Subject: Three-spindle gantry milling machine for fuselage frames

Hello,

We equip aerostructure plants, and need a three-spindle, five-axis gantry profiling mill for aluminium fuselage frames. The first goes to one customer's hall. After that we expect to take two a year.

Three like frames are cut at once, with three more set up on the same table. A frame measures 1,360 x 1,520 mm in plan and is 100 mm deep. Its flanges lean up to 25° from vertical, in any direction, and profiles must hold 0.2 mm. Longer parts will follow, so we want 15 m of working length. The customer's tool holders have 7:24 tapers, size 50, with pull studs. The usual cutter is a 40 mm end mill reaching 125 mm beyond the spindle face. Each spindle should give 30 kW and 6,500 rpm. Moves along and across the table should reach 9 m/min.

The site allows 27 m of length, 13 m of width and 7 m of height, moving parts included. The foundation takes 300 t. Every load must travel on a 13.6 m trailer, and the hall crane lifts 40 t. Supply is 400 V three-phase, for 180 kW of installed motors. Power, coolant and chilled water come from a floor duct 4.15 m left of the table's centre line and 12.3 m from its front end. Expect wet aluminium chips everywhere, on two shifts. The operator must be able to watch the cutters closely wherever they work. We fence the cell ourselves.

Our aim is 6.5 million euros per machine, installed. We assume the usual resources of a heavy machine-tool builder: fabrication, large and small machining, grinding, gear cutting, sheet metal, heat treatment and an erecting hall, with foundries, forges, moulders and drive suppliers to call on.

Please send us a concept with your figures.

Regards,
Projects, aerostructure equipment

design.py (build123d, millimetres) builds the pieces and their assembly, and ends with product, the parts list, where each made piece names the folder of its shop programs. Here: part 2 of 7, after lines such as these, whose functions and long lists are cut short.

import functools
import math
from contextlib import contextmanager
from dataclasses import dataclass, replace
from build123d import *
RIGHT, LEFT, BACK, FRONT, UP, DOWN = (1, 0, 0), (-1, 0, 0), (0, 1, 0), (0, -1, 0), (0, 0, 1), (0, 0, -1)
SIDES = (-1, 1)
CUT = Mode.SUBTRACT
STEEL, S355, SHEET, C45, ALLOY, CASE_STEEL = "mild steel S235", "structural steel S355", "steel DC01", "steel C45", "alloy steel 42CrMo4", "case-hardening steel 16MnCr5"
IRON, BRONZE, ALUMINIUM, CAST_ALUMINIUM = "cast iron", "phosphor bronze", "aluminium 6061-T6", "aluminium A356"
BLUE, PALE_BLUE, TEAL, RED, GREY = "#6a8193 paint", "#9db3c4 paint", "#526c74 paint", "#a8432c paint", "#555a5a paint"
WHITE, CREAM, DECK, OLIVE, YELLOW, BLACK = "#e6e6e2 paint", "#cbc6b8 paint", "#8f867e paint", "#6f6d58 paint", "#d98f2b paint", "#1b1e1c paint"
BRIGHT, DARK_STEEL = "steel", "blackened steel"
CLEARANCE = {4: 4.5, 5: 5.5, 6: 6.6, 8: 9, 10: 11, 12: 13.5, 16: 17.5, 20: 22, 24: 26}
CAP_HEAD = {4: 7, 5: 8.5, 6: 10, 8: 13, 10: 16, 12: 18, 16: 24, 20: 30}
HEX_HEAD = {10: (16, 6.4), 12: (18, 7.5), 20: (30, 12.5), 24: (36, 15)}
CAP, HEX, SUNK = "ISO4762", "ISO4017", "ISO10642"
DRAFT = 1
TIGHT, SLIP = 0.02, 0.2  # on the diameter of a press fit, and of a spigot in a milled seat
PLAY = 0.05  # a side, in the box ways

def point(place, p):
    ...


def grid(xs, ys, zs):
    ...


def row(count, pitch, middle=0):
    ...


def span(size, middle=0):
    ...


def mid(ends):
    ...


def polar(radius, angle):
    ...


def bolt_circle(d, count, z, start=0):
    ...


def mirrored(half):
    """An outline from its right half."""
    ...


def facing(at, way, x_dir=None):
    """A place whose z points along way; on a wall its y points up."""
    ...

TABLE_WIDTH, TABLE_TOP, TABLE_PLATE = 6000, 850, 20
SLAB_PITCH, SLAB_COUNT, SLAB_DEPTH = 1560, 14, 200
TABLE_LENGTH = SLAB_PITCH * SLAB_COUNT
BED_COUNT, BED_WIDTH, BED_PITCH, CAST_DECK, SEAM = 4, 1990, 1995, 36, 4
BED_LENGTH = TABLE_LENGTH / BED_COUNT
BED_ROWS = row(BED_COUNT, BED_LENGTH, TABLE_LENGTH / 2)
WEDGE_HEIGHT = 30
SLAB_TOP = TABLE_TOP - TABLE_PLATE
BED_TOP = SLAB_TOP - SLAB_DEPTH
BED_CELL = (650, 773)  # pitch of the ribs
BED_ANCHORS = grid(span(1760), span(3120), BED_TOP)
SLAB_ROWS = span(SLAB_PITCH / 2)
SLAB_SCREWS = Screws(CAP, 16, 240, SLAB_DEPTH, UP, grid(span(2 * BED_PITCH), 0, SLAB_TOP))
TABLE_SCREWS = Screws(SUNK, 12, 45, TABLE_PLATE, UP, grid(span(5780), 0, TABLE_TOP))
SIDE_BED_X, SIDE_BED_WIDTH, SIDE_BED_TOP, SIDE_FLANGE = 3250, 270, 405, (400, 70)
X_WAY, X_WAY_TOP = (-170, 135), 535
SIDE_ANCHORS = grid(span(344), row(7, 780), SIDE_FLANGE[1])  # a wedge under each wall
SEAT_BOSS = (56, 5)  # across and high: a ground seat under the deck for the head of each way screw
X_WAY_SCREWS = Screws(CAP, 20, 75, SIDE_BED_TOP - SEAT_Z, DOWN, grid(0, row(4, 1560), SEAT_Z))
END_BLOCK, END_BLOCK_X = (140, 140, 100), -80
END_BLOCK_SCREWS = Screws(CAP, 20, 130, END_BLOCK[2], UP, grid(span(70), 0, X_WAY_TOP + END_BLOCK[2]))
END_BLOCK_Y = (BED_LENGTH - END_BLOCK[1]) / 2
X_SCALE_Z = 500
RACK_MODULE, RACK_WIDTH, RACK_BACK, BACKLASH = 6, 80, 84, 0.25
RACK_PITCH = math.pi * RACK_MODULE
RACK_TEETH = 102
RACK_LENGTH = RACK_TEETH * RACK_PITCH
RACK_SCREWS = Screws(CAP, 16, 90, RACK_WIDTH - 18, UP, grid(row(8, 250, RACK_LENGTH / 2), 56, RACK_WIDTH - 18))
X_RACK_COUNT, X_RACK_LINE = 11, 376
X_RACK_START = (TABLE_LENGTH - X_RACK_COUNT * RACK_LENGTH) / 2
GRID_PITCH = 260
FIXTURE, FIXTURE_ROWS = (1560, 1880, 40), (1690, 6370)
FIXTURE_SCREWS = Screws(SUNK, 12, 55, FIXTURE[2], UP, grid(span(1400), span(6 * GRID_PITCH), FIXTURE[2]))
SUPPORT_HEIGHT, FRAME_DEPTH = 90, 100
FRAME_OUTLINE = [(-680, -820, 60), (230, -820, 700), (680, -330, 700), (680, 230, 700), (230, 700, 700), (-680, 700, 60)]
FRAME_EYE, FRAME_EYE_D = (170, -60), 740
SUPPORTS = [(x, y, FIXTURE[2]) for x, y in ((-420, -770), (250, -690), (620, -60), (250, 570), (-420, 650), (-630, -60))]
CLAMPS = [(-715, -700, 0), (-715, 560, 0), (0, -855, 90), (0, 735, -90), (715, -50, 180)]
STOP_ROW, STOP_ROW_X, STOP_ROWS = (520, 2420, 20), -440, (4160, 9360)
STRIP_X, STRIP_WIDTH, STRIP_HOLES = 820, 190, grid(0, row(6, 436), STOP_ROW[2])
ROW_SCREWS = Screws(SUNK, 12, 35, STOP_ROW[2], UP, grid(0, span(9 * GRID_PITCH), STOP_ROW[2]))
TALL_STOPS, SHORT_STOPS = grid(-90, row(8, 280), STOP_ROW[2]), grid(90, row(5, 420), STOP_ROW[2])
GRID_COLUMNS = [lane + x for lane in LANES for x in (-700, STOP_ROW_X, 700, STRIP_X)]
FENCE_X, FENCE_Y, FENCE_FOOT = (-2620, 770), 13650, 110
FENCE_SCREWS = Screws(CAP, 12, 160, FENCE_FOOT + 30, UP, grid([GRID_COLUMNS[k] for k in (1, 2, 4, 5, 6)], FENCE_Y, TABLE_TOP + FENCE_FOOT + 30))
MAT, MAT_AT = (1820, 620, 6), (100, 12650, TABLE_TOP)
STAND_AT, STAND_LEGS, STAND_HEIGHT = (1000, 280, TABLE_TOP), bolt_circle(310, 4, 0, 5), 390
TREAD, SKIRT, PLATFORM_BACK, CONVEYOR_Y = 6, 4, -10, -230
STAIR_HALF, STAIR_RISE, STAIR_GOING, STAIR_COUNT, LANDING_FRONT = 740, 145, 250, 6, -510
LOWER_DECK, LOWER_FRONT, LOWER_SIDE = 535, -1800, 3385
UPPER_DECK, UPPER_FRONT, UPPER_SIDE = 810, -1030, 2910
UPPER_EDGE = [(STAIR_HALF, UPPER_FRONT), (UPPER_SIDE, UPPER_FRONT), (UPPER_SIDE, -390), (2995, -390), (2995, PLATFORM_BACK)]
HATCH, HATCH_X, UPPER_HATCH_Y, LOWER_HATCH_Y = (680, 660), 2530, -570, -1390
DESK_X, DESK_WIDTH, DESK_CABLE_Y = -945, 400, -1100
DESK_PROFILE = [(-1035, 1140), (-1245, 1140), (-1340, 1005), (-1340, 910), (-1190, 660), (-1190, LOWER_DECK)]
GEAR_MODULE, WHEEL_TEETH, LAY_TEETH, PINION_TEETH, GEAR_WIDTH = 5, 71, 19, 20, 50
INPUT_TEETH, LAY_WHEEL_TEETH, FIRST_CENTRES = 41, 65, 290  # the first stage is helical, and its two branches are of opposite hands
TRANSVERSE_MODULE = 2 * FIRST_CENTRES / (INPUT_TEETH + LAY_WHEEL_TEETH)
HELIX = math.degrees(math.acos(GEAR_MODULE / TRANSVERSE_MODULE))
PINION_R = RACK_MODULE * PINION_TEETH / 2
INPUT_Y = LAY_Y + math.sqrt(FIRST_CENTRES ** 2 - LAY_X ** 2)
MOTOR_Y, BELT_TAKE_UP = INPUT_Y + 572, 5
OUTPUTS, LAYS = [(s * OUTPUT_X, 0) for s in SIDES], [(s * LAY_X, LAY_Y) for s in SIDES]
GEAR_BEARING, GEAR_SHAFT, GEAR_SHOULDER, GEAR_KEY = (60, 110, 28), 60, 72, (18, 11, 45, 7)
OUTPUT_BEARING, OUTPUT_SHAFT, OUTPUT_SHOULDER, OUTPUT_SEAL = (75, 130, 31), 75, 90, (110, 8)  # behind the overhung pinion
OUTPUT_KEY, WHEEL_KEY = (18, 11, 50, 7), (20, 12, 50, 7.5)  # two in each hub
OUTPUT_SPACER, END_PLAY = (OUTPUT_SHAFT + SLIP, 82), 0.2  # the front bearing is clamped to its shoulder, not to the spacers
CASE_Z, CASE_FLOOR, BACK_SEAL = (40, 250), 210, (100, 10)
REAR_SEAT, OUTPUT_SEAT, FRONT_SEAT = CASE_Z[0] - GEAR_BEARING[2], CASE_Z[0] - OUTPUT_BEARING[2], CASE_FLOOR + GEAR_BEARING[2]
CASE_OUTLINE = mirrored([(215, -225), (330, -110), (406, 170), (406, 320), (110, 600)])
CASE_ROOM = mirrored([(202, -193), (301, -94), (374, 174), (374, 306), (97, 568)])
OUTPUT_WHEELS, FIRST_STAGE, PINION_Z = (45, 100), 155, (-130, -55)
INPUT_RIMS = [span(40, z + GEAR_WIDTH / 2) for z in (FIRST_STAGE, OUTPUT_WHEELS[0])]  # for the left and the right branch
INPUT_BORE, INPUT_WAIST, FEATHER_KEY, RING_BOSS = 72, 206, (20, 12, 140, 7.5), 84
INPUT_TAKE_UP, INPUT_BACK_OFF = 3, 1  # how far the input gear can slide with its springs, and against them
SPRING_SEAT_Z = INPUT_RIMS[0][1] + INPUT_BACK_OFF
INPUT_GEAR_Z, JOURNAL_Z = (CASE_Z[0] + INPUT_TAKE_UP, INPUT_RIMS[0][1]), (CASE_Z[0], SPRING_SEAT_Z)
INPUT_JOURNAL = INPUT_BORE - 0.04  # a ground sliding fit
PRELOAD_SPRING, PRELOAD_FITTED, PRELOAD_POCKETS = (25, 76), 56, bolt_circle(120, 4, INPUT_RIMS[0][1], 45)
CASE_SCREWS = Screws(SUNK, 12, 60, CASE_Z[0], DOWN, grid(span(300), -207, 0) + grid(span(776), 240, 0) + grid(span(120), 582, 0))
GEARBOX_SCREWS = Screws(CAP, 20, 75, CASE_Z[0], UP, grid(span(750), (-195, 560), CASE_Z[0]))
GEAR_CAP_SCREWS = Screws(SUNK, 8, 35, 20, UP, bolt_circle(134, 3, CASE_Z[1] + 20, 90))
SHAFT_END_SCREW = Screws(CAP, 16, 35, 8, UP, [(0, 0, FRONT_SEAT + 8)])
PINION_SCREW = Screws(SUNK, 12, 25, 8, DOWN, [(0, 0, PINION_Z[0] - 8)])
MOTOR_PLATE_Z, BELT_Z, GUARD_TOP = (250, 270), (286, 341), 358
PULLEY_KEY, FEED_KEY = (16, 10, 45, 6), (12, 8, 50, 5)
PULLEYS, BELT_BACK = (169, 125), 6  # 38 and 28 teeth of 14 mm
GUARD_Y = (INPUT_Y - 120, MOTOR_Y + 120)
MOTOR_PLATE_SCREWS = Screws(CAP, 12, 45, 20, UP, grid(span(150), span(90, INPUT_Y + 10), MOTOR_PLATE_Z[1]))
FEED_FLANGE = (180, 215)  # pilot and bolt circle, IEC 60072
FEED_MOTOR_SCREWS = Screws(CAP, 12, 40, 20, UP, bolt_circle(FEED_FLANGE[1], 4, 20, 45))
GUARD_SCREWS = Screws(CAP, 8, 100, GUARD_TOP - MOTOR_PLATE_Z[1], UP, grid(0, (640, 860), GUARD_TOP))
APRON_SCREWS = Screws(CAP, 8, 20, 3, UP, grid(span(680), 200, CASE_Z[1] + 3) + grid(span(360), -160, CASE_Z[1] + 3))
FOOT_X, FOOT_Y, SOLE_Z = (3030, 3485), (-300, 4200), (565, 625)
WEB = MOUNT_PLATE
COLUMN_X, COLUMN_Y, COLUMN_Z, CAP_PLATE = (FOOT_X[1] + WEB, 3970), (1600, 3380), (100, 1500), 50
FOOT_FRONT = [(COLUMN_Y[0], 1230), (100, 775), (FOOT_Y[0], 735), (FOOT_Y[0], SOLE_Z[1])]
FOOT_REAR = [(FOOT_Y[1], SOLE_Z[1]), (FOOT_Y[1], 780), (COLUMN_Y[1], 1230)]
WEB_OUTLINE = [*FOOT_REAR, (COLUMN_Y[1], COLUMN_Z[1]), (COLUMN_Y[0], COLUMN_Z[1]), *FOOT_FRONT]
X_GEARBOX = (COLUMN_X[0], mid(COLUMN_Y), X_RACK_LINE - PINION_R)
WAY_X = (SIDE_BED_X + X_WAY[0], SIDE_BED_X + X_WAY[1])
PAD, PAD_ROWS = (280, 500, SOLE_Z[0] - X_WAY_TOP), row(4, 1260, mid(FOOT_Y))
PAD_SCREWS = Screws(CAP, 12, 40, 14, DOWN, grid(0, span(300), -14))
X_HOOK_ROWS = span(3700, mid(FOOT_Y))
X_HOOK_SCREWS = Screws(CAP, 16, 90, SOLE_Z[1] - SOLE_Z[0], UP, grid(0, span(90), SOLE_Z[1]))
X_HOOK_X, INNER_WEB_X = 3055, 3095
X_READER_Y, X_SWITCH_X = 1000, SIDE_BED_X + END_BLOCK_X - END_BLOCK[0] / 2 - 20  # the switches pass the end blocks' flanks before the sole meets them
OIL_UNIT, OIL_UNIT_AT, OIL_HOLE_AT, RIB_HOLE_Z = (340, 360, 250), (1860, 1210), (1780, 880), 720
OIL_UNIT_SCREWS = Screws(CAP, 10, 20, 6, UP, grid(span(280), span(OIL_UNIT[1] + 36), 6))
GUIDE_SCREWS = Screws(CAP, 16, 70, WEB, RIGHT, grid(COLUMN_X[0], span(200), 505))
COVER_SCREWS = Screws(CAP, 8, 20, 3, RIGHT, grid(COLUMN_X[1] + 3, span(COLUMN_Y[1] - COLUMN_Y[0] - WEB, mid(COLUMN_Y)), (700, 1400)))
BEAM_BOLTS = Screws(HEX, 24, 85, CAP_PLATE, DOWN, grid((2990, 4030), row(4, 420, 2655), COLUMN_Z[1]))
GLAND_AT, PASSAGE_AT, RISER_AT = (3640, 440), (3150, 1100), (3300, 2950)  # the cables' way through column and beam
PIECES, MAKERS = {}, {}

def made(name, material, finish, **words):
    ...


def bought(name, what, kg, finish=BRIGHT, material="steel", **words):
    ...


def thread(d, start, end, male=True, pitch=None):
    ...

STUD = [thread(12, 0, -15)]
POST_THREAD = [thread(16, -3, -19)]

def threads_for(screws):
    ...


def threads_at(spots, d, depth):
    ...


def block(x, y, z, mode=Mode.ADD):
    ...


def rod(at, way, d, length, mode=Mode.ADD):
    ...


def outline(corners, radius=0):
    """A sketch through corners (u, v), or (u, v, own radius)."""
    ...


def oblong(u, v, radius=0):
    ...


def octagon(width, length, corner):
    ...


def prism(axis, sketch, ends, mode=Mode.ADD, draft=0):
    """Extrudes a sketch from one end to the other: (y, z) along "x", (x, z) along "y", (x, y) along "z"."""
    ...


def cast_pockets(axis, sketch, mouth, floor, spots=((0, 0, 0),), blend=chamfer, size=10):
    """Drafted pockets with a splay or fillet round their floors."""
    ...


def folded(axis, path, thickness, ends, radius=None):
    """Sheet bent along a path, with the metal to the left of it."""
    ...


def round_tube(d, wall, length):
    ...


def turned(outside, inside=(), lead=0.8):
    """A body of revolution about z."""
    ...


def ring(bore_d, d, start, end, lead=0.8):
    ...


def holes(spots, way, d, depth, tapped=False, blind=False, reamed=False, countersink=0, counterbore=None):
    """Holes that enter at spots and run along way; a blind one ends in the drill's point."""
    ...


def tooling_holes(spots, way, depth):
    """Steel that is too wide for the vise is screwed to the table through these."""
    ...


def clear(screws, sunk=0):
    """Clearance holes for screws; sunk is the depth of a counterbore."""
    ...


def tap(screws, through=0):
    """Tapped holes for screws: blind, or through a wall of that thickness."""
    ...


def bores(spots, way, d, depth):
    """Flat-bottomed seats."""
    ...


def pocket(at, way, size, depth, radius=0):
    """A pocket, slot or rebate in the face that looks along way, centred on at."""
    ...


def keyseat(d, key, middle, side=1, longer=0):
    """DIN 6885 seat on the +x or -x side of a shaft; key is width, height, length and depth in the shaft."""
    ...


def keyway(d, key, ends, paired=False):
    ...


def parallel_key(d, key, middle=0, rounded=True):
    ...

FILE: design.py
def tooth_gap(module, teeth, backlash, helix=0):
    """Sketch of the gap between two 20 degree involute teeth, centred on +x, with the root fillets that a hob rolls out."""
    slant = math.cos(math.radians(helix))
    pitch_r, pressure, corner = module * teeth / 2 / slant, math.atan(math.tan(math.radians(20)) / slant), module / 4
    base, root, tip = pitch_r * math.cos(pressure), pitch_r - 1.25 * module, pitch_r + 1.1 * module
    half_gap = (math.pi * module / 2 / slant + backlash) / 2
    land = half_gap - module * math.tan(pressure) - corner / math.cos(pressure)
    involute = lambda a: math.tan(a) - a
    half = lambda r: math.degrees(half_gap / pitch_r - involute(pressure) + involute(math.acos(min(base / r, 1))))
    rolled = lambda a, shift: (Vector(pitch_r - module, shift) + polar(corner, 180 - a)).rotate(Axis.Z, math.degrees((land - shift) / pitch_r))
    foot = [rolled(a, module * math.tan(math.radians(a))) for a in (0, 20, 38, 49, 58, 65, 90 - math.degrees(pressure))]
    flank = [Vector(*polar(r, half(r))) for r in (foot[-1].length + (tip - foot[-1].length) * (k / 6) ** 1.5 for k in range(1, 7))]
    sides = [[Vector(p.X, s * p.Y) for p in foot + flank] for s in SIDES]
    edges = [Edge.make_three_point_arc(*points[k:k + 3]) for points in sides for k in range(0, len(points) - 1, 2)]
    edges += [Edge.make_three_point_arc(sides[0][k], (r, 0), sides[1][k]) for k, r in ((0, root), (-1, tip))]
    return Face(Wire.combine(edges)[0])


def cut_teeth(module, teeth, ends, backlash, gaps=None, helix=0):
    """Gaps on either side of a tooth on +x; gaps is their number on a sector."""
    width = ends[1] - ends[0]
    skew = width * math.tan(math.radians(helix))
    gap = Solid.extrude(Pos(0, -skew / 2, ends[0]) * tooth_gap(module / math.cos(math.radians(helix)), teeth, backlash), (0, skew, width))
    count = gaps or teeth
    with Locations(*[Rot(0, 0, (k + 0.5 - count // 2) * 360 / teeth) for k in range(count)]):
        add(gap, mode=CUT)


def cut_helical_teeth(module, teeth, ends, backlash, helix):
    """Gaps on either side of a tooth that crosses +x at half the width; module is the normal one, and a positive helix is right-handed."""
    width, pitch_r = ends[1] - ends[0], module * teeth / 2 / math.cos(math.radians(helix))
    twist = math.degrees(width * math.tan(math.radians(helix)) / pitch_r)
    gap = tooth_gap(module, teeth, backlash, helix)
    section = Face(Wire.make_circle(pitch_r + module)) - [Rot(0, 0, (k + 0.5) * 360 / teeth - twist / 2) * gap for k in range(teeth)]
    toothed = Solid.extrude_linear_with_rotation(section.faces()[0], (0, 0, 0), (0, 0, width), twist)
    core = Solid.make_cylinder(pitch_r - 2 * module, width)
    with Locations((0, 0, ends[0])):
        add(Solid.make_cylinder(pitch_r + 2 * module, width) - core, mode=CUT)
        add(toothed - core)


def dowel(d, length):
    with BuildPart() as p:
        turned([(d + 2 * TIGHT, 0, length)], lead=d / 10)
    return p.part


def make_screw(kind, d, length):
    with BuildPart() as p:
        if kind == SUNK:
            turned([(d, -length, -0.62 * d), (d, -0.62 * d, 0, 2.24 * d)], lead=0)
        else:
            rod((0, 0, 0), DOWN, d, length)
        if kind == HEX:
            with BuildSketch():
                RegularPolygon(HEX_HEAD[d][0] / 2, 6, major_radius=False)
            extrude(amount=HEX_HEAD[d][1])
        else:
            if kind == CAP:
                rod((0, 0, 0), UP, CAP_HEAD[d], d)
            with BuildSketch(Plane.XY.offset(d if kind == CAP else 0)):
                RegularPolygon(0.4 * d, 6)
            extrude(amount=-0.45 * d, mode=CUT)
    return p.part


def make_bearing_ring(size, outer):
    bore_d, d, width = size
    parting = (bore_d + d) / 2
    with BuildPart() as p:
        ring(*((parting + 0.1, d) if outer else (bore_d, parting)), 0, width)
    return p.part


def bought_bearing(name, what, size, kg):
    for part in ("inner", "outer"):
        bought(f"{name} {part}", "{}, {} x {} x {}".format(what, *size), kg / 2)(functools.partial(make_bearing_ring, size, part == "outer"))


# ---------------------------------------------------------------- Bed, table and ways

def wedge(stud_top):
    with BuildPart() as p:
        block((-100, 100), span(120), (0, WEDGE_HEIGHT))
        rod((0, 0, 0), UP, 20, stud_top + 25)
    return p.part


@bought("Bed wedge", "levelling wedge 100 kN with anchor stud M20", 6.5, DARK_STEEL, threads=[thread(20, BED_TOP - 20, BED_TOP + 25)])
def make_bed_wedge():
    return wedge(BED_TOP)


@bought("Side wedge", "levelling wedge 100 kN with short anchor stud M20", 3.5, DARK_STEEL, threads=[thread(20, SIDE_FLANGE[1] - 20, SIDE_FLANGE[1] + 25)])
def make_side_wedge():
    with BuildPart() as p:
        add(wedge(SIDE_FLANGE[1]))
        block((30, 100), span(120), (0, WEDGE_HEIGHT), CUT)
    return p.part


@bought("Anchor nut", "ISO4032 M20", 0.065)
def make_anchor_nut():
    with BuildPart() as p:
        with BuildSketch():
            RegularPolygon(15, 6, major_radius=False)
            Circle(10, mode=CUT)
        extrude(amount=18)
    return p.part


@made("Bed section", IRON, RED)
def make_bed_section(stock=0):
    with BuildPart() as p:
        prism("z", oblong(span(BED_WIDTH), span(BED_LENGTH - SEAM), 20), (BED_TOP + stock, WEDGE_HEIGHT), draft=DRAFT)
        cast_pockets("z", octagon(634, 757, 20), WEDGE_HEIGHT, BED_TOP - CAST_DECK, grid(row(3, BED_CELL[0]), row(7, BED_CELL[1]), 0))
        holes(BED_ANCHORS, DOWN, 24, CAST_DECK)
        holes(grid(0, row(7, SLAB_PITCH / 2), BED_TOP), DOWN, SLAB_SCREWS.d, CAST_DECK, tapped=True)
    return p.part


def table_slab(rows, stock):
    length = len(rows) * SLAB_PITCH / 2
    with BuildPart() as p:
        prism("z", oblong(span(TABLE_WIDTH), span(length - 4 * SEAM), 12), (SLAB_TOP + stock, BED_TOP - stock), draft=DRAFT)
        cast_pockets("z", octagon(634, 720 if len(rows) > 1 else 690, 20), BED_TOP - stock, SLAB_TOP - CAST_DECK, grid(row(9, 660), row(len(rows), 748), 0))
        for y in rows:
            holes(SLAB_SCREWS.at(Pos(0, y)).spots, DOWN, CLEARANCE[SLAB_SCREWS.d], CAST_DECK)
            tap(TABLE_SCREWS.at(Pos(0, y)), through=CAST_DECK)
        for side in SIDES:  # for the lifting pins
            holes(grid(side * TABLE_WIDTH / 2, span(length - 360), SLAB_TOP - 110), (-side, 0, 0), 50, 55)
    return p.part


@made("Table slab", IRON, GREY)
def make_table_slab(stock=0):
    return table_slab(SLAB_ROWS, stock)


@made("End slab", IRON, GREY)
def make_end_slab(stock=0):
    return table_slab([0], stock)


@made("Table plate", ALUMINIUM, "#e9dfca paint")
def make_table_plate():
    with BuildPart() as p:
        block(span(TABLE_WIDTH), span(SLAB_PITCH - 1), (SLAB_TOP, TABLE_TOP))
        for y in SLAB_ROWS:
            clear(TABLE_SCREWS.at(Pos(0, y)))
            holes(SLAB_SCREWS.at(Pos(0, y, TABLE_PLATE)).spots, DOWN, 28, TABLE_PLATE)
        holes(grid(GRID_COLUMNS, row(6, GRID_PITCH), TABLE_TOP), DOWN, 12, TABLE_PLATE, tapped=True)
    return p.part


@made("Side bed", IRON, PALE_BLUE)
def make_side_bed(stock=0, cored=True):
    with BuildPart() as p:
        prism("z", oblong(span(SIDE_FLANGE[0]), span(BED_LENGTH - SEAM), 20), (WEDGE_HEIGHT, SIDE_FLANGE[1]), draft=DRAFT)
        prism("z", oblong(span(SIDE_BED_WIDTH), span(BED_LENGTH - 3 * SEAM), 20), (SIDE_FLANGE[1], SIDE_BED_TOP + stock), draft=DRAFT)
        if cored:
            cast_pockets("z", octagon(190, 730, 15), WEDGE_HEIGHT, SIDE_BED_TOP - CAST_DECK, grid(0, row(7, 772), 0))
            with Locations(*[(x, y, z - stock) for x, y, z in X_WAY_SCREWS.spots]):
                Cone(SEAT_BOSS[0] / 2 - stock, SEAT_BOSS[0] / 2 + SEAT_BOSS[1], SEAT_BOSS[1] + stock, align=(Align.CENTER, Align.CENTER, Align.MIN))
        holes(SIDE_ANCHORS, DOWN, 24, SIDE_FLANGE[1] - WEDGE_HEIGHT)
        clear(X_WAY_SCREWS)
    return p.part


def x_rack_places(side):
    """Each length of rack on one side, in the frame of the bed."""
    starts = [X_RACK_START + (k + (side < 0)) * RACK_LENGTH for k in range(X_RACK_COUNT)]
    return [facing((side * (SIDE_BED_X + X_WAY[1]), y, X_RACK_LINE), (side, 0, 0)) for y in starts]


def side_bed_place(side, y):
    return Pos(side * SIDE_BED_X, y) * Rot(0, 0, 90 - 90 * side)


def x_way(number):
    """The ways differ in where the rack's screws fall; turned end for end, each serves the other side too."""
    with BuildPart() as p:
        block(X_WAY, span(BED_LENGTH), (SIDE_BED_TOP, X_WAY_TOP))
        tap(X_WAY_SCREWS)
        for place in x_rack_places(1):
            screws = RACK_SCREWS.at(side_bed_place(1, BED_ROWS[number]).inverse() * place)
            if spots := [s for s in screws.spots if abs(s[1]) < BED_LENGTH / 2]:
                tap(replace(screws, spots=spots))
        if number in (0, BED_COUNT - 1):
            tap(END_BLOCK_SCREWS.at(Pos(END_BLOCK_X, END_BLOCK_Y if number else -END_BLOCK_Y)))
    return p.part


@made("X way A", C45, "#6b6252 steel")
def make_x_way_a():
    return x_way(0)


@made("X way B", C45, "#6b6252 steel")
def make_x_way_b():
    return x_way(1)


@made("X way C", C45, "#6b6252 steel")
def make_x_way_c():
    return x_way(2)


@made("X way D", C45, "#6b6252 steel")
def make_x_way_d():
    return x_way(3)


@bought("Rack", "hardened and ground rack and pinion set, module 6", 95, DARK_STEEL)
def make_rack():
    flank = math.tan(math.radians(20))
    gap = mirrored([((RACK_PITCH / 2 + BACKLASH) / 2 - y * flank, y) for y in (-RACK_MODULE, 1.25 * RACK_MODULE)])
    with BuildPart() as p:
        block((0.2, RACK_LENGTH - 0.2), (-RACK_MODULE, RACK_BACK), (0, RACK_WIDTH))
        with BuildSketch():
            with Locations(*grid(row(RACK_TEETH + 1, RACK_PITCH, RACK_LENGTH / 2), 0, 0)):
                add(outline(gap))
        extrude(amount=RACK_WIDTH, mode=CUT)
        clear(RACK_SCREWS, sunk=RACK_WIDTH - RACK_SCREWS.grip)
    return p.part


@made("End block", STEEL, DARK_STEEL)
def make_end_block():
    with BuildPart() as p:
        block(span(END_BLOCK[0]), span(END_BLOCK[1]), (X_WAY_TOP, X_WAY_TOP + END_BLOCK[2]))
        clear(END_BLOCK_SCREWS)
    return p.part


@bought("X scale", "sectional linear scale, 21 m", 38, WHITE, "aluminium")
def make_x_scale():
    side_at = lambda z: -(BED_TOP - z) * math.tan(math.radians(DRAFT))
    low, high = span(60, X_SCALE_Z)
    with BuildPart() as p:
        prism("y", outline([(side_at(low), low), (26, low), (26, high), (side_at(high), high)]), span(TABLE_LENGTH - 600))
    return p.part


# ---------------------------------------------------------------- Fixtures

@made("Fixture plate", ALUMINIUM, "aluminium", threads=threads_at(SUPPORTS, 16, FIXTURE[2]))
def make_fixture_plate():
    with BuildPart() as p:
        block(span(FIXTURE[0]), span(FIXTURE[1]), (0, FIXTURE[2]))
        clear(FIXTURE_SCREWS)
        holes(SUPPORTS + [(x, y, FIXTURE[2]) for x, y, _ in CLAMPS], DOWN, 16, FIXTURE[2], tapped=True)
    return p.part


def screwed_post(steps):
    """A post on an M16 spigot with a thread relief."""
    with BuildPart() as p:
        turned([(16, -19, -3), (13, -3, 0), *steps])
    return p.part


@made("Support", C45, BRIGHT, threads=POST_THREAD)
def make_support():
    return screwed_post([(80, 0, 40), (50, 40, SUPPORT_HEIGHT)])


@made("Tall stop", C45, "#6b6252 steel", threads=POST_THREAD)
def make_tall_stop():
    return screwed_post([(80, 0, 45), (52, 45, 190)])


@made("Short stop", C45, BRIGHT, threads=POST_THREAD)
@made("Red stop", C45, "#c8401f paint", threads=POST_THREAD)
def make_short_stop():
    return screwed_post([(76, 0, 90), (36, 90, 150)])


@bought("Edge clamp", "edge clamp 12 kN on an M16 stud", 2.2, threads=[thread(16, 0, -30)])
def make_edge_clamp():
    height = SUPPORT_HEIGHT + FRAME_DEPTH
    with BuildPart() as p:
        turned([(16, -30, 0), (50, 0, 60), (36, 60, height + 30)])
        prism("z", oblong((-25, 35), span(60), 10), (height - 80, height + 10))
    return p.part


@bought("Fuselage frame", "customer's workpiece: fuselage frame of light alloy", 190, "#eeeeec paint", "aluminium", prop=True)
def make_fuselage_frame():
    rib = 26
    with BuildPart() as p:
        prism("z", outline(FRAME_OUTLINE), (0, FRAME_DEPTH))
        with BuildSketch(Plane.XY.offset(FRAME_DEPTH)):
            add(outline(FRAME_OUTLINE))
            offset(amount=-rib)
            with Locations(FRAME_EYE):
                Circle(FRAME_EYE_D / 2 + rib, mode=CUT)
                with PolarLocations(800, 12, 15):
                    Rectangle(1000, rib, mode=CUT)
            with Locations((-440, 0)):
                Rectangle(rib, FIXTURE[1], mode=CUT)
        extrude(amount=-55, mode=CUT)
        rod((*FRAME_EYE, 0), UP, FRAME_EYE_D, FRAME_DEPTH, CUT)
    return p.part


@made("Stop row plate", STEEL, "#77695c steel", threads=threads_at(TALL_STOPS + SHORT_STOPS, 16, STOP_ROW[2]))
def make_stop_row_plate():
    with BuildPart() as p:
        block(span(STOP_ROW[0]), span(STOP_ROW[1]), (0, STOP_ROW[2]))
        clear(ROW_SCREWS)
        holes(TALL_STOPS + SHORT_STOPS, DOWN, 16, STOP_ROW[2], tapped=True)
    return p.part


@made("Setting strip", STEEL, "#b39c7c steel", threads=threads_at(STRIP_HOLES, 16, STOP_ROW[2]))
def make_setting_strip():
    with BuildPart() as p:
        block(span(STRIP_WIDTH), span(STOP_ROW[1]), (0, STOP_ROW[2]))
        clear(ROW_SCREWS)
        holes(STRIP_HOLES, DOWN, 16, STOP_ROW[2], tapped=True)
    return p.part


@made("Fence foot", STEEL, DARK_STEEL)
def make_fence_foot():
    with BuildPart() as p:
        block(span(160), span(100), (0, FENCE_FOOT))
        holes([(0, 0, FENCE_FOOT)], DOWN, CLEARANCE[FENCE_SCREWS.d], FENCE_FOOT)
    return p.part


@made("Fence bar", STEEL, BRIGHT)
def make_fence_bar():
    with BuildPart() as p:
        block(FENCE_X, span(200), (FENCE_FOOT, FENCE_SCREWS.grip))
        clear(FENCE_SCREWS.at(Pos(0, -FENCE_Y, -TABLE_TOP)))
    return p.part


@made("Table mat", "rubber NBR", "#9c9a9a rubber")
def make_table_mat():
    with BuildPart() as p:
        prism("z", oblong(span(MAT[0]), span(MAT[1]), 20), (0, MAT[2]))
    return p.part


@made("Stand leg", STEEL, YELLOW)
def make_stand_leg():
    with BuildPart() as p:
        round_tube(48.3, 4, STAND_HEIGHT)
    return p.part


@made("Stand top", STEEL, BRIGHT, threads=threads_at([(0, 0, 50)], 16, 50))
def make_stand_top():
    with BuildPart() as p:
        rod((0, 0, 0), UP, 410, 50)
        holes([(0, 0, 50)], DOWN, 16, 50, tapped=True)
    return p.part


@made("Setting anvil", C45, "#6b6252 steel", threads=POST_THREAD)
def make_setting_anvil():
    return screwed_post([(280, 0, 25), (280, 25, 55, 150), (150, 55, 100)])


# ---------------------------------------------------------------- Front platform

@made("Lower skirt", STEEL, TEAL)
def make_lower_skirt():
    with BuildPart() as p:
        folded("z", [(STAIR_HALF, LANDING_FRONT + 30), (STAIR_HALF, LOWER_FRONT), (LOWER_SIDE, LOWER_FRONT), (LOWER_SIDE, PLATFORM_BACK)], SKIRT, span(LOWER_DECK - TREAD))
    return p.part


@made("Upper skirt", STEEL, TEAL)
def make_upper_skirt():
    with BuildPart() as p:
        folded("z", [(STAIR_HALF, PLATFORM_BACK), *UPPER_EDGE], SKIRT, span(UPPER_DECK - TREAD - LOWER_DECK))
    return p.part


def drain_slots(x):
    with Locations(*grid(row(int((x[1] - x[0]) / 60) - 1, 60, mid(x)), -120, 0)):
        Box(20, 140, TREAD, mode=CUT)


@made("Lower deck", STEEL, DECK)
def make_lower_deck():
    with BuildPart() as p:
        block((STAIR_HALF, LOWER_SIDE), (LOWER_FRONT, PLATFORM_BACK), span(TREAD))
        block(span(HATCH[0] + 12, HATCH_X), span(HATCH[1] + 12, LOWER_HATCH_Y), span(TREAD), CUT)
        holes([(-DESK_X, DESK_CABLE_Y, TREAD / 2)], DOWN, 30, TREAD)
        drain_slots((STAIR_HALF, UPPER_SIDE))
    return p.part


@made("Upper deck", STEEL, DECK)
def make_upper_deck():
    with BuildPart() as p:
        prism("z", outline([(STAIR_HALF, PLATFORM_BACK), *UPPER_EDGE]), span(TREAD))
        block(span(HATCH[0] + 12, HATCH_X), span(HATCH[1] + 12, UPPER_HATCH_Y), span(TREAD), CUT)
        drain_slots((STAIR_HALF, UPPER_SIDE))
    return p.part


@made("Landing", STEEL, DECK)
def make_landing():
    with BuildPart() as p:
        block(span(2 * STAIR_HALF), (LANDING_FRONT, PLATFORM_BACK), span(TREAD))
        drain_slots(span(2 * STAIR_HALF))
    return p.part


@made("Hatch", STEEL, DECK)
def make_hatch():
    with BuildPart() as p:
        block(span(HATCH[0]), span(HATCH[1]), span(TREAD))
        for x in span(70, 250):  # the bar between them is the handle
            prism("z", oblong(span(50, x), span(140), 8), span(TREAD), CUT)
    return p.part


@made("Hatch ledge", STEEL, DECK)
def make_hatch_ledge():
    with BuildPart() as p:
        block(span(50), span(HATCH[1] - 60), (-2 * TREAD, -TREAD))
    return p.part


@bought("Hinge", "weld-on hinge, 100 long", 0.25)
def make_hinge():
    with BuildPart() as p:
        block(span(50), span(100), (0, 4))
        rod((0, -50, 10), BACK, 18, 100)
    return p.part


@made("Stair tread", STEEL, DECK)
def make_stair_tread():
    with BuildPart() as p:
        block(span(2 * STAIR_HALF), (0, STAIR_GOING + 20), (-TREAD, 0))
    return p.part


def riser(height):
    with BuildPart() as p:
        block(span(2 * STAIR_HALF), (0, SKIRT), (-height, -TREAD))
    return p.part


@made("Stair riser", STEEL, TEAL)
def make_stair_riser():
    return riser(STAIR_RISE)


@made("Bottom riser", STEEL, TEAL)
def make_bottom_riser():
    return riser(UPPER_DECK - (STAIR_COUNT - 1) * STAIR_RISE)


DESK_SLOPE = Vector(0, *DESK_PROFILE[1]) - Vector(0, *DESK_PROFILE[2])
DESK_FACE = facing(Vector(0, *DESK_PROFILE[2]) + DESK_SLOPE / 2, tuple(Vector(RIGHT).cross(DESK_SLOPE).normalized()))
DESK_KEYS, DESK_STOP = Pos(60, 0), Pos(-130, -20)


@made("Desk front", SHEET, BLUE)
def make_desk_front():
    with BuildPart() as p:
        folded("x", DESK_PROFILE, 3, span(DESK_WIDTH - 6))
        holes([point(DESK_FACE * spot, (0, 0, 0)) for spot in (DESK_KEYS, DESK_STOP)], tuple(-Plane(DESK_FACE).z_dir), CLEARANCE[12], 3)
    return p.part


@made("Desk side", SHEET, PALE_BLUE)
def make_desk_side():
    with BuildPart() as p:
        prism("x", outline([*DESK_PROFILE, (DESK_PROFILE[0][0], LOWER_DECK)]), span(3))
    return p.part


@made("Desk back", SHEET, BLUE)
def make_desk_back():
    y, top = DESK_PROFILE[0]
    with BuildPart() as p:
        block(span(DESK_WIDTH), (y, y + 3), (LOWER_DECK, top))
    return p.part


@bought("Key panel", "sealed key panel 24 V for the fixtures", 0.8, "#2f5596 plastic", "ABS")
def make_key_panel():
    with BuildPart() as p:
        prism("z", oblong(span(230), span(135), 6), (0, 8))
        with Locations(*grid(row(4, 48), row(3, 38), 9)):
            Box(28, 20, 2)
    return p.part


@bought("Stop button", "emergency stop button, two contacts, 24 V, on an M12 stud", 0.06, "#d23a2a plastic", "PA6", threads=STUD)
def make_stop_button():
    with BuildPart() as p:
        turned([(12, -15, 0), (30, 0, 16), (52, 16, 32)], lead=2)
    return p.part


@bought("Chip conveyor", "scraper chip conveyor 6 m with gear motor 400 V 0.75 kW and starter", 520, GREY)
def make_chip_conveyor():
    with BuildPart() as p:
        block(span(TABLE_WIDTH), span(380), (0, 360))
        block(span(TABLE_WIDTH - 40), span(340), (120, 360), CUT)
        rod((TABLE_WIDTH / 2, 0, 200), RIGHT, 180, 300)
    return p.part


# ---------------------------------------------------------------- Feed gearbox

bought_bearing("Gear bearing", "cylindrical roller bearing NUP2212", GEAR_BEARING, 1.25)
bought_bearing("Output bearing", "cylindrical roller bearing NU2215", OUTPUT_BEARING, 1.6)


@made("Gear case", IRON, BLUE)
def make_gear_case(stock=0):
    """Packed with grease."""
    with BuildPart() as p:
        prism("z", outline(CASE_OUTLINE, 90), (CASE_Z[1] + stock, CASE_Z[0] - stock), draft=DRAFT)
        cast_pockets("z", outline(CASE_ROOM, 60), CASE_Z[0] - stock, CASE_FLOOR, blend=fillet, size=5)
        bores([(x, y, CASE_Z[1]) for x, y in (*OUTPUTS, *LAYS, (0, INPUT_Y))], DOWN, GEAR_BEARING[1] - TIGHT, CASE_Z[1] - CASE_FLOOR)
        for shaft in (*OUTPUTS, *LAYS):
            tap(GEAR_CAP_SCREWS.at(Pos(*shaft)))
        tap(MOTOR_PLATE_SCREWS, through=CASE_Z[1] - CASE_FLOOR)
        tap(APRON_SCREWS)
        tap(CASE_SCREWS)
        tooling_holes(grid(span(330), 430, CASE_Z[1]) + grid(span(560), 60, CASE_Z[1]), DOWN, CASE_Z[1] - CASE_FLOOR)
    return p.part


@made("Gear case back", S355, BLUE)
def make_gear_case_back():
    """All five seats go right through, so that an anvil backs inner rings and shafts while they are pressed."""
    top = CASE_Z[0]
    with BuildPart() as p:
        prism("z", oblong(span(820), (-230, 605), 20), (0, top))
        for centres, bearing, seal in ((OUTPUTS, OUTPUT_BEARING, OUTPUT_SEAL), ((*LAYS, (0, INPUT_Y)), GEAR_BEARING, BACK_SEAL)):
            shafts = [(x, y, top) for x, y in centres]
            bores(shafts, DOWN, bearing[1] - TIGHT, bearing[2])
            bores(shafts, DOWN, seal[0], top)
        clear(CASE_SCREWS)
        clear(GEARBOX_SCREWS)
        tooling_holes(grid(span(760), (-130, 490), top), DOWN, top)
    return p.part


@made("Output shaft", ALLOY, BRIGHT)
def make_output_shaft():
    with BuildPart() as p:
        turned([(GEAR_SHAFT + 2 * TIGHT, *PINION_Z), (OUTPUT_SHOULDER, PINION_Z[1], OUTPUT_SEAT), (OUTPUT_SHAFT + TIGHT, OUTPUT_SEAT, CASE_FLOOR),
                (GEAR_SHAFT + TIGHT, CASE_FLOOR, FRONT_SEAT - 0.5)])
        for side in SIDES:  # the long seats serve both branches, whose wheels pass each other
            keyseat(GEAR_SHAFT, OUTPUT_KEY, mid(PINION_Z), side, OUTPUT_KEY[0])
            keyseat(OUTPUT_SHAFT, WHEEL_KEY, mid(OUTPUT_WHEELS) + GEAR_WIDTH / 2, side, WHEEL_KEY[0] + OUTPUT_WHEELS[1] - OUTPUT_WHEELS[0])
        tap(replace(SHAFT_END_SCREW, grip=SHAFT_END_SCREW.grip + 0.5))
        tap(PINION_SCREW)
    return p.part


@bought("Rack pinion", PIECES["Rack"]["bought"], 4.8)
def make_rack_pinion():
    with BuildPart() as p:
        ring(GEAR_SHAFT, 2 * (PINION_R + RACK_MODULE), *PINION_Z, lead=0)
        keyway(GEAR_SHAFT, OUTPUT_KEY, PINION_Z, paired=True)
        cut_teeth(RACK_MODULE, PINION_TEETH, PINION_Z, BACKLASH)
    return p.part


@made("Lay shaft", ALLOY, BRIGHT)
def make_lay_shaft():
    teeth = (CASE_Z[0] + 3, FIRST_STAGE - 3)
    with BuildPart() as p:
        turned([(GEAR_SHAFT + TIGHT, REAR_SEAT, CASE_Z[0]), (GEAR_SHOULDER, CASE_Z[0], teeth[0]), (GEAR_MODULE * (LAY_TEETH + 2), *teeth),
                (GEAR_SHOULDER, teeth[1], FIRST_STAGE), (GEAR_SHAFT + TIGHT, FIRST_STAGE, FRONT_SEAT)])
        cut_teeth(GEAR_MODULE, LAY_TEETH, teeth, BACKLASH)
        keyseat(GEAR_SHAFT, GEAR_KEY, FIRST_STAGE + GEAR_WIDTH / 2)
    return p.part


@made("Input shaft", ALLOY, BRIGHT)
def make_input_shaft():
    with BuildPart() as p:
        turned([(GEAR_SHAFT + TIGHT, REAR_SEAT, CASE_Z[0]), (INPUT_JOURNAL, *JOURNAL_Z), (GEAR_SHAFT + TIGHT, SPRING_SEAT_Z, FRONT_SEAT), (55, FRONT_SEAT, BELT_Z[1])])
        keyseat(55, PULLEY_KEY, mid(BELT_Z))
        keyseat(INPUT_BORE, FEATHER_KEY, mid(JOURNAL_Z))
    return p.part


def wheel_blank(pitch_d, bore_d):
    rod((0, 0, 0), UP, pitch_d + 2 * GEAR_MODULE, GEAR_WIDTH)
    bores([(0, 0, GEAR_WIDTH)], DOWN, bore_d, GEAR_WIDTH)
    holes(bolt_circle(210, 4, GEAR_WIDTH, 45), DOWN, 80, GEAR_WIDTH)
    tooling_holes(bolt_circle(250, 4, GEAR_WIDTH), DOWN, GEAR_WIDTH)


@made("Gear wheel", ALLOY, BRIGHT)
def make_gear_wheel():
    with BuildPart() as p:
        wheel_blank(GEAR_MODULE * WHEEL_TEETH, OUTPUT_SHAFT)
        keyway(OUTPUT_SHAFT, WHEEL_KEY, (0, GEAR_WIDTH), paired=True)
        cut_teeth(GEAR_MODULE, WHEEL_TEETH, (0, GEAR_WIDTH), BACKLASH)
    return p.part

def lay_wheel(side):
    with BuildPart() as p:
        wheel_blank(TRANSVERSE_MODULE * LAY_WHEEL_TEETH, GEAR_SHAFT)
        keyway(GEAR_SHAFT, GEAR_KEY, (0, GEAR_WIDTH))
        cut_helical_teeth(GEAR_MODULE, LAY_WHEEL_TEETH, (0, GEAR_WIDTH), BACKLASH, -side * HELIX)
    return p.part


@made("Left lay wheel", ALLOY, BRIGHT)
def make_left_lay_wheel():
    return lay_wheel(-1)


@made("Right lay wheel", ALLOY, BRIGHT)
def make_right_lay_wheel():
    return lay_wheel(1)


@made("Input gear", ALLOY, BRIGHT)
def make_input_gear():
    """Slides on its shaft. As the springs push it back, its two rims of opposite hands turn the branches against each other,
    until the pinions press on opposite flanks of the rack; the motor's torque turns both alike, and doesn't pass through the springs."""
    (front, rear), tip = INPUT_RIMS, TRANSVERSE_MODULE * INPUT_TEETH + 2 * GEAR_MODULE
    with BuildPart() as p:
        turned([(RING_BOSS, INPUT_GEAR_Z[0], rear[0]), (tip, *rear), (INPUT_WAIST, rear[1], front[0]), (tip, *front)], [(INPUT_BORE, *INPUT_GEAR_Z)], 0.1)
        bores(PRELOAD_POCKETS, DOWN, PRELOAD_SPRING[0], PRELOAD_FITTED - INPUT_BACK_OFF)
        keyway(INPUT_BORE, FEATHER_KEY, INPUT_GEAR_Z)
        for side, rim in zip(SIDES, INPUT_RIMS):
            cut_helical_teeth(GEAR_MODULE, INPUT_TEETH, rim, BACKLASH, side * HELIX)
    return p.part


@bought("Feather key", "parallel key DIN 6885 A 20 x 12 x 140", 0.255)
def make_feather_key():
    """Tight in the shaft, and lapped at fitting until the input gear slides on it without shake."""
    with BuildPart() as p:
        parallel_key(INPUT_BORE, FEATHER_KEY)
    return p.part


@bought("Preload spring", "die spring ISO 10243 light, for a {} hole, {} mm free, 28 N/mm".format(*PRELOAD_SPRING), 0.07, "#2f7d46 paint", "spring steel")
def make_preload_spring():
    with BuildPart() as p:
        ring(13, PRELOAD_SPRING[0] - 0.8, 0, PRELOAD_FITTED, lead=0)
    return p.part


@made("Spring seat", STEEL, BRIGHT)
def make_spring_seat():
    """Clamped between the input shaft's shoulder and the front bearing; it also stops the input gear when an overload pushes that back."""
    with BuildPart() as p:
        turned([(150, SPRING_SEAT_Z, CASE_FLOOR - 2), (RING_BOSS, CASE_FLOOR - 2, CASE_FLOOR)], [(GEAR_SHAFT + SLIP, SPRING_SEAT_Z, CASE_FLOOR)], 0.5)
    return p.part


def spacer(bore_d, d, length):
    with BuildPart() as p:
        ring(bore_d, d, 0, length, 0.5)
    return p.part


@made("Thin spacer", STEEL, BRIGHT)
def make_thin_spacer():
    return spacer(GEAR_SHAFT + 0.2, GEAR_SHOULDER, OUTPUT_WHEELS[0] - CASE_Z[0])


@made("Wheel spacer", STEEL, BRIGHT)
def make_wheel_spacer():
    return spacer(*OUTPUT_SPACER, OUTPUT_WHEELS[0] - CASE_Z[0] - END_PLAY / 2)


@made("Short spacer", STEEL, BRIGHT)
def make_short_spacer():
    return spacer(*OUTPUT_SPACER, OUTPUT_WHEELS[1] - CASE_Z[0] - END_PLAY / 2)


@made("Long spacer", STEEL, BRIGHT)
def make_long_spacer():
    return spacer(*OUTPUT_SPACER, CASE_FLOOR - OUTPUT_WHEELS[0] - GEAR_WIDTH - END_PLAY / 2)


@made("Bearing keeper", STEEL, BRIGHT)
def make_bearing_keeper():
    return spacer(90, GEAR_BEARING[1] - SLIP, CASE_Z[1] - FRONT_SEAT)


@bought("Input seal", "shaft seal DIN 3760 55 x 90 x 10", 0.06, "black rubber", "rubber NBR")
def make_input_seal():
    return spacer(55, 90, 10)


@made("Shaft washer", STEEL, BRIGHT)
def make_shaft_washer():
    return spacer(CLEARANCE[SHAFT_END_SCREW.d], GEAR_SHOULDER, SHAFT_END_SCREW.grip)


@made("Pinion washer", STEEL, BRIGHT)
def make_pinion_washer():
    with BuildPart() as p:
        turned([(GEAR_SHOULDER, PINION_Z[0] - PINION_SCREW.grip, PINION_Z[0])], lead=0.5)
        clear(PINION_SCREW)
    return p.part


@made("Gear cap", STEEL, BLUE)
def make_gear_cap():
    top = CASE_Z[1] + GEAR_CAP_SCREWS.grip
    with BuildPart() as p:
        turned([(GEAR_BEARING[1] - SLIP, FRONT_SEAT, CASE_Z[1]), (164, CASE_Z[1], top)])
        bores([(0, 0, FRONT_SEAT)], UP, 98, 27)
        clear(GEAR_CAP_SCREWS)
    return p.part


@bought("Gear key", "parallel key DIN 6885 A 18 x 11 x 45", 0.065)
def make_gear_key():
    with BuildPart() as p:
        parallel_key(GEAR_SHAFT, GEAR_KEY)
    return p.part


@bought("Output key", "parallel key DIN 6885 B 18 x 11 x 50, tempered 42CrMo4", 0.078)
def make_output_key():
    with BuildPart() as p:
        parallel_key(GEAR_SHAFT, OUTPUT_KEY, rounded=False)
    return p.part


@bought("Wheel key", "parallel key DIN 6885 B 20 x 12 x 50, tempered 42CrMo4", 0.094)
def make_wheel_key():
    with BuildPart() as p:
        parallel_key(OUTPUT_SHAFT, WHEEL_KEY, rounded=False)
    return p.part


@bought("Output seal", "shaft seal DIN 3760 90 x 110 x 8", 0.05, "black rubber", "rubber NBR")
def make_output_seal():
    return spacer(OUTPUT_SHOULDER, *OUTPUT_SEAL)


@bought("Sealing cap", "rubber-coated sealing cap 100 x 10, for a DIN 3760 seat", 0.07, "black rubber", "rubber NBR")
def make_sealing_cap():
    d, width = BACK_SEAL
    with BuildPart() as p:
        turned([(d, 0, width)])
        bores([(0, 0, width)], DOWN, d - 6, width - 3)
    return p.part


def guard_outline(inset):
    half, low, high = 120 - inset, GUARD_Y[0] + inset, GUARD_Y[1] - inset
    return outline(mirrored([(half, low, half - 10), (half, high, 60 - inset)]))


@made("Motor plate", S355, BLUE)
def make_motor_plate():
    with BuildPart() as p:
        prism("z", guard_outline(0), MOTOR_PLATE_Z)
        bores([(0, MOTOR_Y, MOTOR_PLATE_Z[1])], DOWN, FEED_FLANGE[0], 20)
        holes([(0, INPUT_Y, MOTOR_PLATE_Z[1])], DOWN, 60 + 2 * BELT_TAKE_UP, 20)
        slot = CLEARANCE[MOTOR_PLATE_SCREWS.d]
        for spot in MOTOR_PLATE_SCREWS.spots:  # the plate slides to tension the belt
            pocket(spot, UP, (slot, slot + 2 * BELT_TAKE_UP), MOTOR_PLATE_SCREWS.grip + 0.4, slot / 2)
        clear(FEED_MOTOR_SCREWS.at(Pos(0, MOTOR_Y, MOTOR_PLATE_Z[0])))
        tap(GUARD_SCREWS, through=20)
        tooling_holes(grid(span(212), MOTOR_Y, MOTOR_PLATE_Z[1]), DOWN, 20)
    return p.part


@bought("X motor", "servo gearmotor 400 V 11 kW 2250 rpm with planetary gearbox 10:1, brake 24 V and resolver", 92, GREY, threads=threads_for(FEED_MOTOR_SCREWS))
@bought("Y motor", "servo gearmotor 400 V 5.5 kW 2250 rpm with planetary gearbox 10:1, brake 24 V and resolver", 78, GREY, threads=threads_for(FEED_MOTOR_SCREWS))
@bought("Z motor", "servo gearmotor 400 V 4.5 kW 1500 rpm with planetary gearbox 4:1, brake 24 V 45 N m and resolver", 78, GREY, threads=threads_for(FEED_MOTOR_SCREWS))
def make_feed_motor():
    with BuildPart() as p:
        turned([(110, -640, -580), (180, -580, -500), (200, -500, -170), (170, -170, -35), (FEED_FLANGE[0] - 0.08, -35, 4)], lead=2)
        prism("z", oblong(span(200), span(200), 20), (-35, 0))
        block(span(90), (90, 140), (-480, -380))
        rod((0, 0, 4), DOWN, 40.1, 84, CUT)
        tap(FEED_MOTOR_SCREWS)
    return p.part


@bought("X motor shaft", PIECES["X motor"]["bought"], 2)
@bought("Y motor shaft", PIECES["Y motor"]["bought"], 2)
@bought("Z motor shaft", PIECES["Z motor"]["bought"], 2)
def make_feed_motor_shaft():
    with BuildPart() as p:
        turned([(40, -80, 90)])
        parallel_key(40, FEED_KEY, 60)
    return p.part


@bought("Large pulley", "timing pulley 38-14M-55, bore 55 with keyway and set screws", 6.5, DARK_STEEL)
def make_large_pulley():
    with BuildPart() as p:
        ring(55 - TIGHT, PULLEYS[0], *BELT_Z)
        keyway(55, PULLEY_KEY, BELT_Z)
    return p.part


@bought("Pulley key", "parallel key DIN 6885 A 16 x 10 x 45", 0.052)
def make_pulley_key():
    with BuildPart() as p:
        parallel_key(55, PULLEY_KEY)
    return p.part


@bought("Small pulley", "flanged timing pulley 28-14M-55, bore 40 with keyway and set screws", 4.5, DARK_STEEL)
def make_small_pulley():
    ends, flange = (BELT_Z[0] - 3, BELT_Z[1] + 3), PULLEYS[1] + 14
    with BuildPart() as p:
        turned([(flange, ends[0], ends[0] + 2), (PULLEYS[1], ends[0] + 2, ends[1] - 2), (flange, ends[1] - 2, ends[1])], [(40 - TIGHT, *ends)], 0.5)
        keyway(40, FEED_KEY, ends)
    return p.part


@bought("Timing belt", "carbon-cord timing belt 1610-14M-55", 0.9, "black rubber", "rubber")
def make_timing_belt():
    lean = math.degrees(math.asin((PULLEYS[0] - PULLEYS[1]) / 2 / (MOTOR_Y - INPUT_Y)))
    with BuildPart() as p:
        for back, mode in ((BELT_BACK, Mode.ADD), (0, CUT)):
            low, high = [[Vector(0, y) + polar(d / 2 + back, a) for a in (lean, crown, 180 - lean)] for y, d, crown in ((INPUT_Y, PULLEYS[0], 270), (MOTOR_Y, PULLEYS[1], 90))]
            with BuildSketch(Plane.XY.offset(BELT_Z[0])):
                with BuildLine():
                    ThreePointArc(*low)
                    Line(low[2], high[2])
                    ThreePointArc(*high)
                    Line(high[0], low[0])
                make_face()
            extrude(amount=BELT_Z[1] - BELT_Z[0], mode=mode)
    return p.part


@made("Belt guard", CAST_ALUMINIUM, BLUE, threads=threads_at([(0, INPUT_Y, GUARD_TOP)], 12, 10))
def make_belt_guard(stock=0):
    rim, floor = MOTOR_PLATE_Z[1] - stock, GUARD_TOP - 10
    with BuildPart() as p:
        prism("z", guard_outline(0), (GUARD_TOP, rim), draft=DRAFT)
        cast_pockets("z", guard_outline(8), rim, floor, blend=fillet, size=4)
        for x, y, _ in GUARD_SCREWS.spots:
            prism("z", oblong(span(26, x), span(26, y), 12), (floor, rim), draft=DRAFT)
        clear(GUARD_SCREWS)
        holes([(0, INPUT_Y, GUARD_TOP)], DOWN, 12, 10, tapped=True)
    return p.part


@made("Guard plug", ALUMINIUM, GREY, threads=[thread(12, -3, -13)])
def make_guard_plug():
    """Closes the hole through which a tachometer reaches the input shaft."""
    with BuildPart() as p:
        turned([(12, -13, -3), (9.5, -3, 0), (160, 0, 20), (70, 20, 45)])
    return p.part


# ---------------------------------------------------------------- Columns

@made("Foot sole", S355, BLUE)
def make_foot_sole():
    thickness, level = SOLE_Z[1] - SOLE_Z[0], -mid(SOLE_Z)
    with BuildPart() as p:
        block(FOOT_X, FOOT_Y, span(thickness))
        for y in PAD_ROWS:
            tap(PAD_SCREWS.at(Pos(mid(WAY_X), y, -thickness / 2)), through=thickness)
        holes(grid(mid(WAY_X), PAD_ROWS, thickness / 2), DOWN, 10, thickness)  # oil to the pads
        for y in X_HOOK_ROWS:
            clear(X_HOOK_SCREWS.at(Pos(X_HOOK_X, y, level)))
        holes([(X_HOOK_X, X_READER_Y, thickness / 2)], DOWN, 12, thickness, tapped=True)
        for y, way in zip(FOOT_Y, (BACK, FRONT)):
            holes([(X_SWITCH_X, y, 0)], way, 12, 20, tapped=True, blind=True)
    return p.part


@made("Outer web", S355, BLUE)
def make_outer_web():
    gearbox = facing((WEB / 2, *X_GEARBOX[1:]), RIGHT)
    skirt = [(FOOT_Y[0], 470), (COLUMN_Y[0], 470), (COLUMN_Y[0], COLUMN_Z[0]), (COLUMN_Y[1], COLUMN_Z[0]), (COLUMN_Y[1], 470), (FOOT_Y[1], 470)]
    with BuildPart() as p:
        prism("x", outline(WEB_OUTLINE[1:-1] + skirt), span(WEB))
        holes([point(gearbox, (*c, 0)) for c in OUTPUTS], LEFT, 150, WEB)
        holes([point(gearbox, (0, MOTOR_Y, 0))], LEFT, 310, WEB)
        holes([(WEB / 2, *PASSAGE_AT)], LEFT, 180, WEB)
        holes([(WEB / 2, *OIL_HOLE_AT)], LEFT, 100, WEB)
        tap(GEARBOX_SCREWS.at(gearbox), through=WEB)
        tap(OIL_UNIT_SCREWS.at(facing((WEB / 2, *OIL_UNIT_AT), RIGHT)), through=WEB)
        for y in X_HOOK_ROWS:
            clear(GUIDE_SCREWS.at(Pos(WEB / 2 - COLUMN_X[0], y)))
    return p.part


@made("Inner web", S355, BLUE)
def make_inner_web():
    with BuildPart() as p:
        prism("x", outline(WEB_OUTLINE), span(WEB))
        holes([(WEB / 2, 1900, 900)], LEFT, 60, WEB)
    return p.part


FOOT_INSIDE = FOOT_X[1] - INNER_WEB_X - WEB / 2


@made("Column rib", S355, BLUE)
def make_column_rib():
    with BuildPart() as p:
        block(span(FOOT_INSIDE), span(WEB), (SOLE_Z[1], COLUMN_Z[1]))
        holes([(0, -WEB / 2, RIB_HOLE_Z)], BACK, 80, WEB)
    return p.part


@made("Column wall", S355, TEAL)
def make_column_wall():
    with BuildPart() as p:
        block(COLUMN_X, span(WEB), COLUMN_Z)
        holes([(GLAND_AT[0], -WEB / 2, GLAND_AT[1])], BACK, 180, WEB)
        tap(replace(COVER_SCREWS, spots=[(x, 0, z) for x, y, z in COVER_SCREWS.spots[:2]]))
    return p.part


@made("Column cap", S355, BLUE)
def make_column_cap():
    with BuildPart() as p:
        block((2940, 4080), COLUMN_Y, span(CAP_PLATE))
        clear(BEAM_BOLTS.at(Pos(0, 0, -COLUMN_Z[1] - CAP_PLATE / 2)))
        holes([(*RISER_AT, CAP_PLATE / 2)], DOWN, 300, CAP_PLATE)
    return p.part


@made("Foot nose", STEEL, BLUE)
def make_foot_nose():
    with BuildPart() as p:
        folded("x", [(FOOT_FRONT[0][0] - 3, FOOT_FRONT[0][1] - 1), *FOOT_FRONT[1:]], 6, span(FOOT_INSIDE))
    return p.part


@made("Foot tail", STEEL, BLUE)
def make_foot_tail():
    with BuildPart() as p:
        folded("x", [*FOOT_REAR[:2], (FOOT_REAR[2][0] + 4, FOOT_REAR[2][1] - 2)], 6, span(FOOT_INSIDE))
        prism("y", oblong(span(300), span(90, 695), 30), (FOOT_Y[1] - 6, FOOT_Y[1]), CUT)
    return p.part


@made("Column cover", SHEET, BLUE)
def make_column_cover():
    with BuildPart() as p:
        block(span(3), COLUMN_Y, (COLUMN_Z[0], COLUMN_Z[1] - 5))
        clear(COVER_SCREWS.at(Pos(-COLUMN_X[1] - 1.5, 0)))
        for z in row(6, 50, 1200):
            prism("x", oblong(span(600, mid(COLUMN_Y)), span(10, z), 5), span(3), CUT)
    return p.part


@made("Way pad", BRONZE, "bronze")
def make_way_pad():
    """Hydrostatic pad: oil fills the recess and bleeds off over the land."""
    with BuildPart() as p:
        block(span(PAD[0]), span(PAD[1]), (-PAD[2], 0))
        pocket((0, 0, -PAD[2]), DOWN, (PAD[0] - 100, PAD[1] - 100), 2, 20)
        clear(PAD_SCREWS, sunk=PAD[2] - PAD_SCREWS.grip)
        holes([(0, 0, -PAD[2])], UP, 10, PAD[2])
    return p.part


@bought("Way oil unit", "way oil unit 400 V 0.55 kW, 40 bar, with filter, 20 l tank and four metered outlets", 42, GREY)
def make_way_oil_unit():
    width, height, depth = OIL_UNIT
    with BuildPart() as p:
        block(span(width), span(height + 72), (0, OIL_UNIT_SCREWS.grip))
        prism("z", oblong(span(width), (-height / 2, 60), 12), (0, depth))
        rod((-130, 115, depth / 2), RIGHT, 130, 260)
        clear(OIL_UNIT_SCREWS)
    return p.part


@made("Way wiper", "rubber NBR", "black rubber")
def make_way_wiper():
    with BuildPart() as p:
        block(span(PAD[0]), span(8), (-PAD[2], 0))
    return p.part


@made("Foot hook", IRON, BLUE)
def make_foot_hook():
    face, lip = WAY_X[0] - X_HOOK_X - PLAY, SIDE_BED_TOP - PLAY
    with BuildPart() as p:
        block((-25, 55), span(150), (lip - 30, SOLE_Z[0]))
        pocket((55, 0, lip + 100), RIGHT, (400, 200), 55 - face)
        tap(X_HOOK_SCREWS)
    return p.part
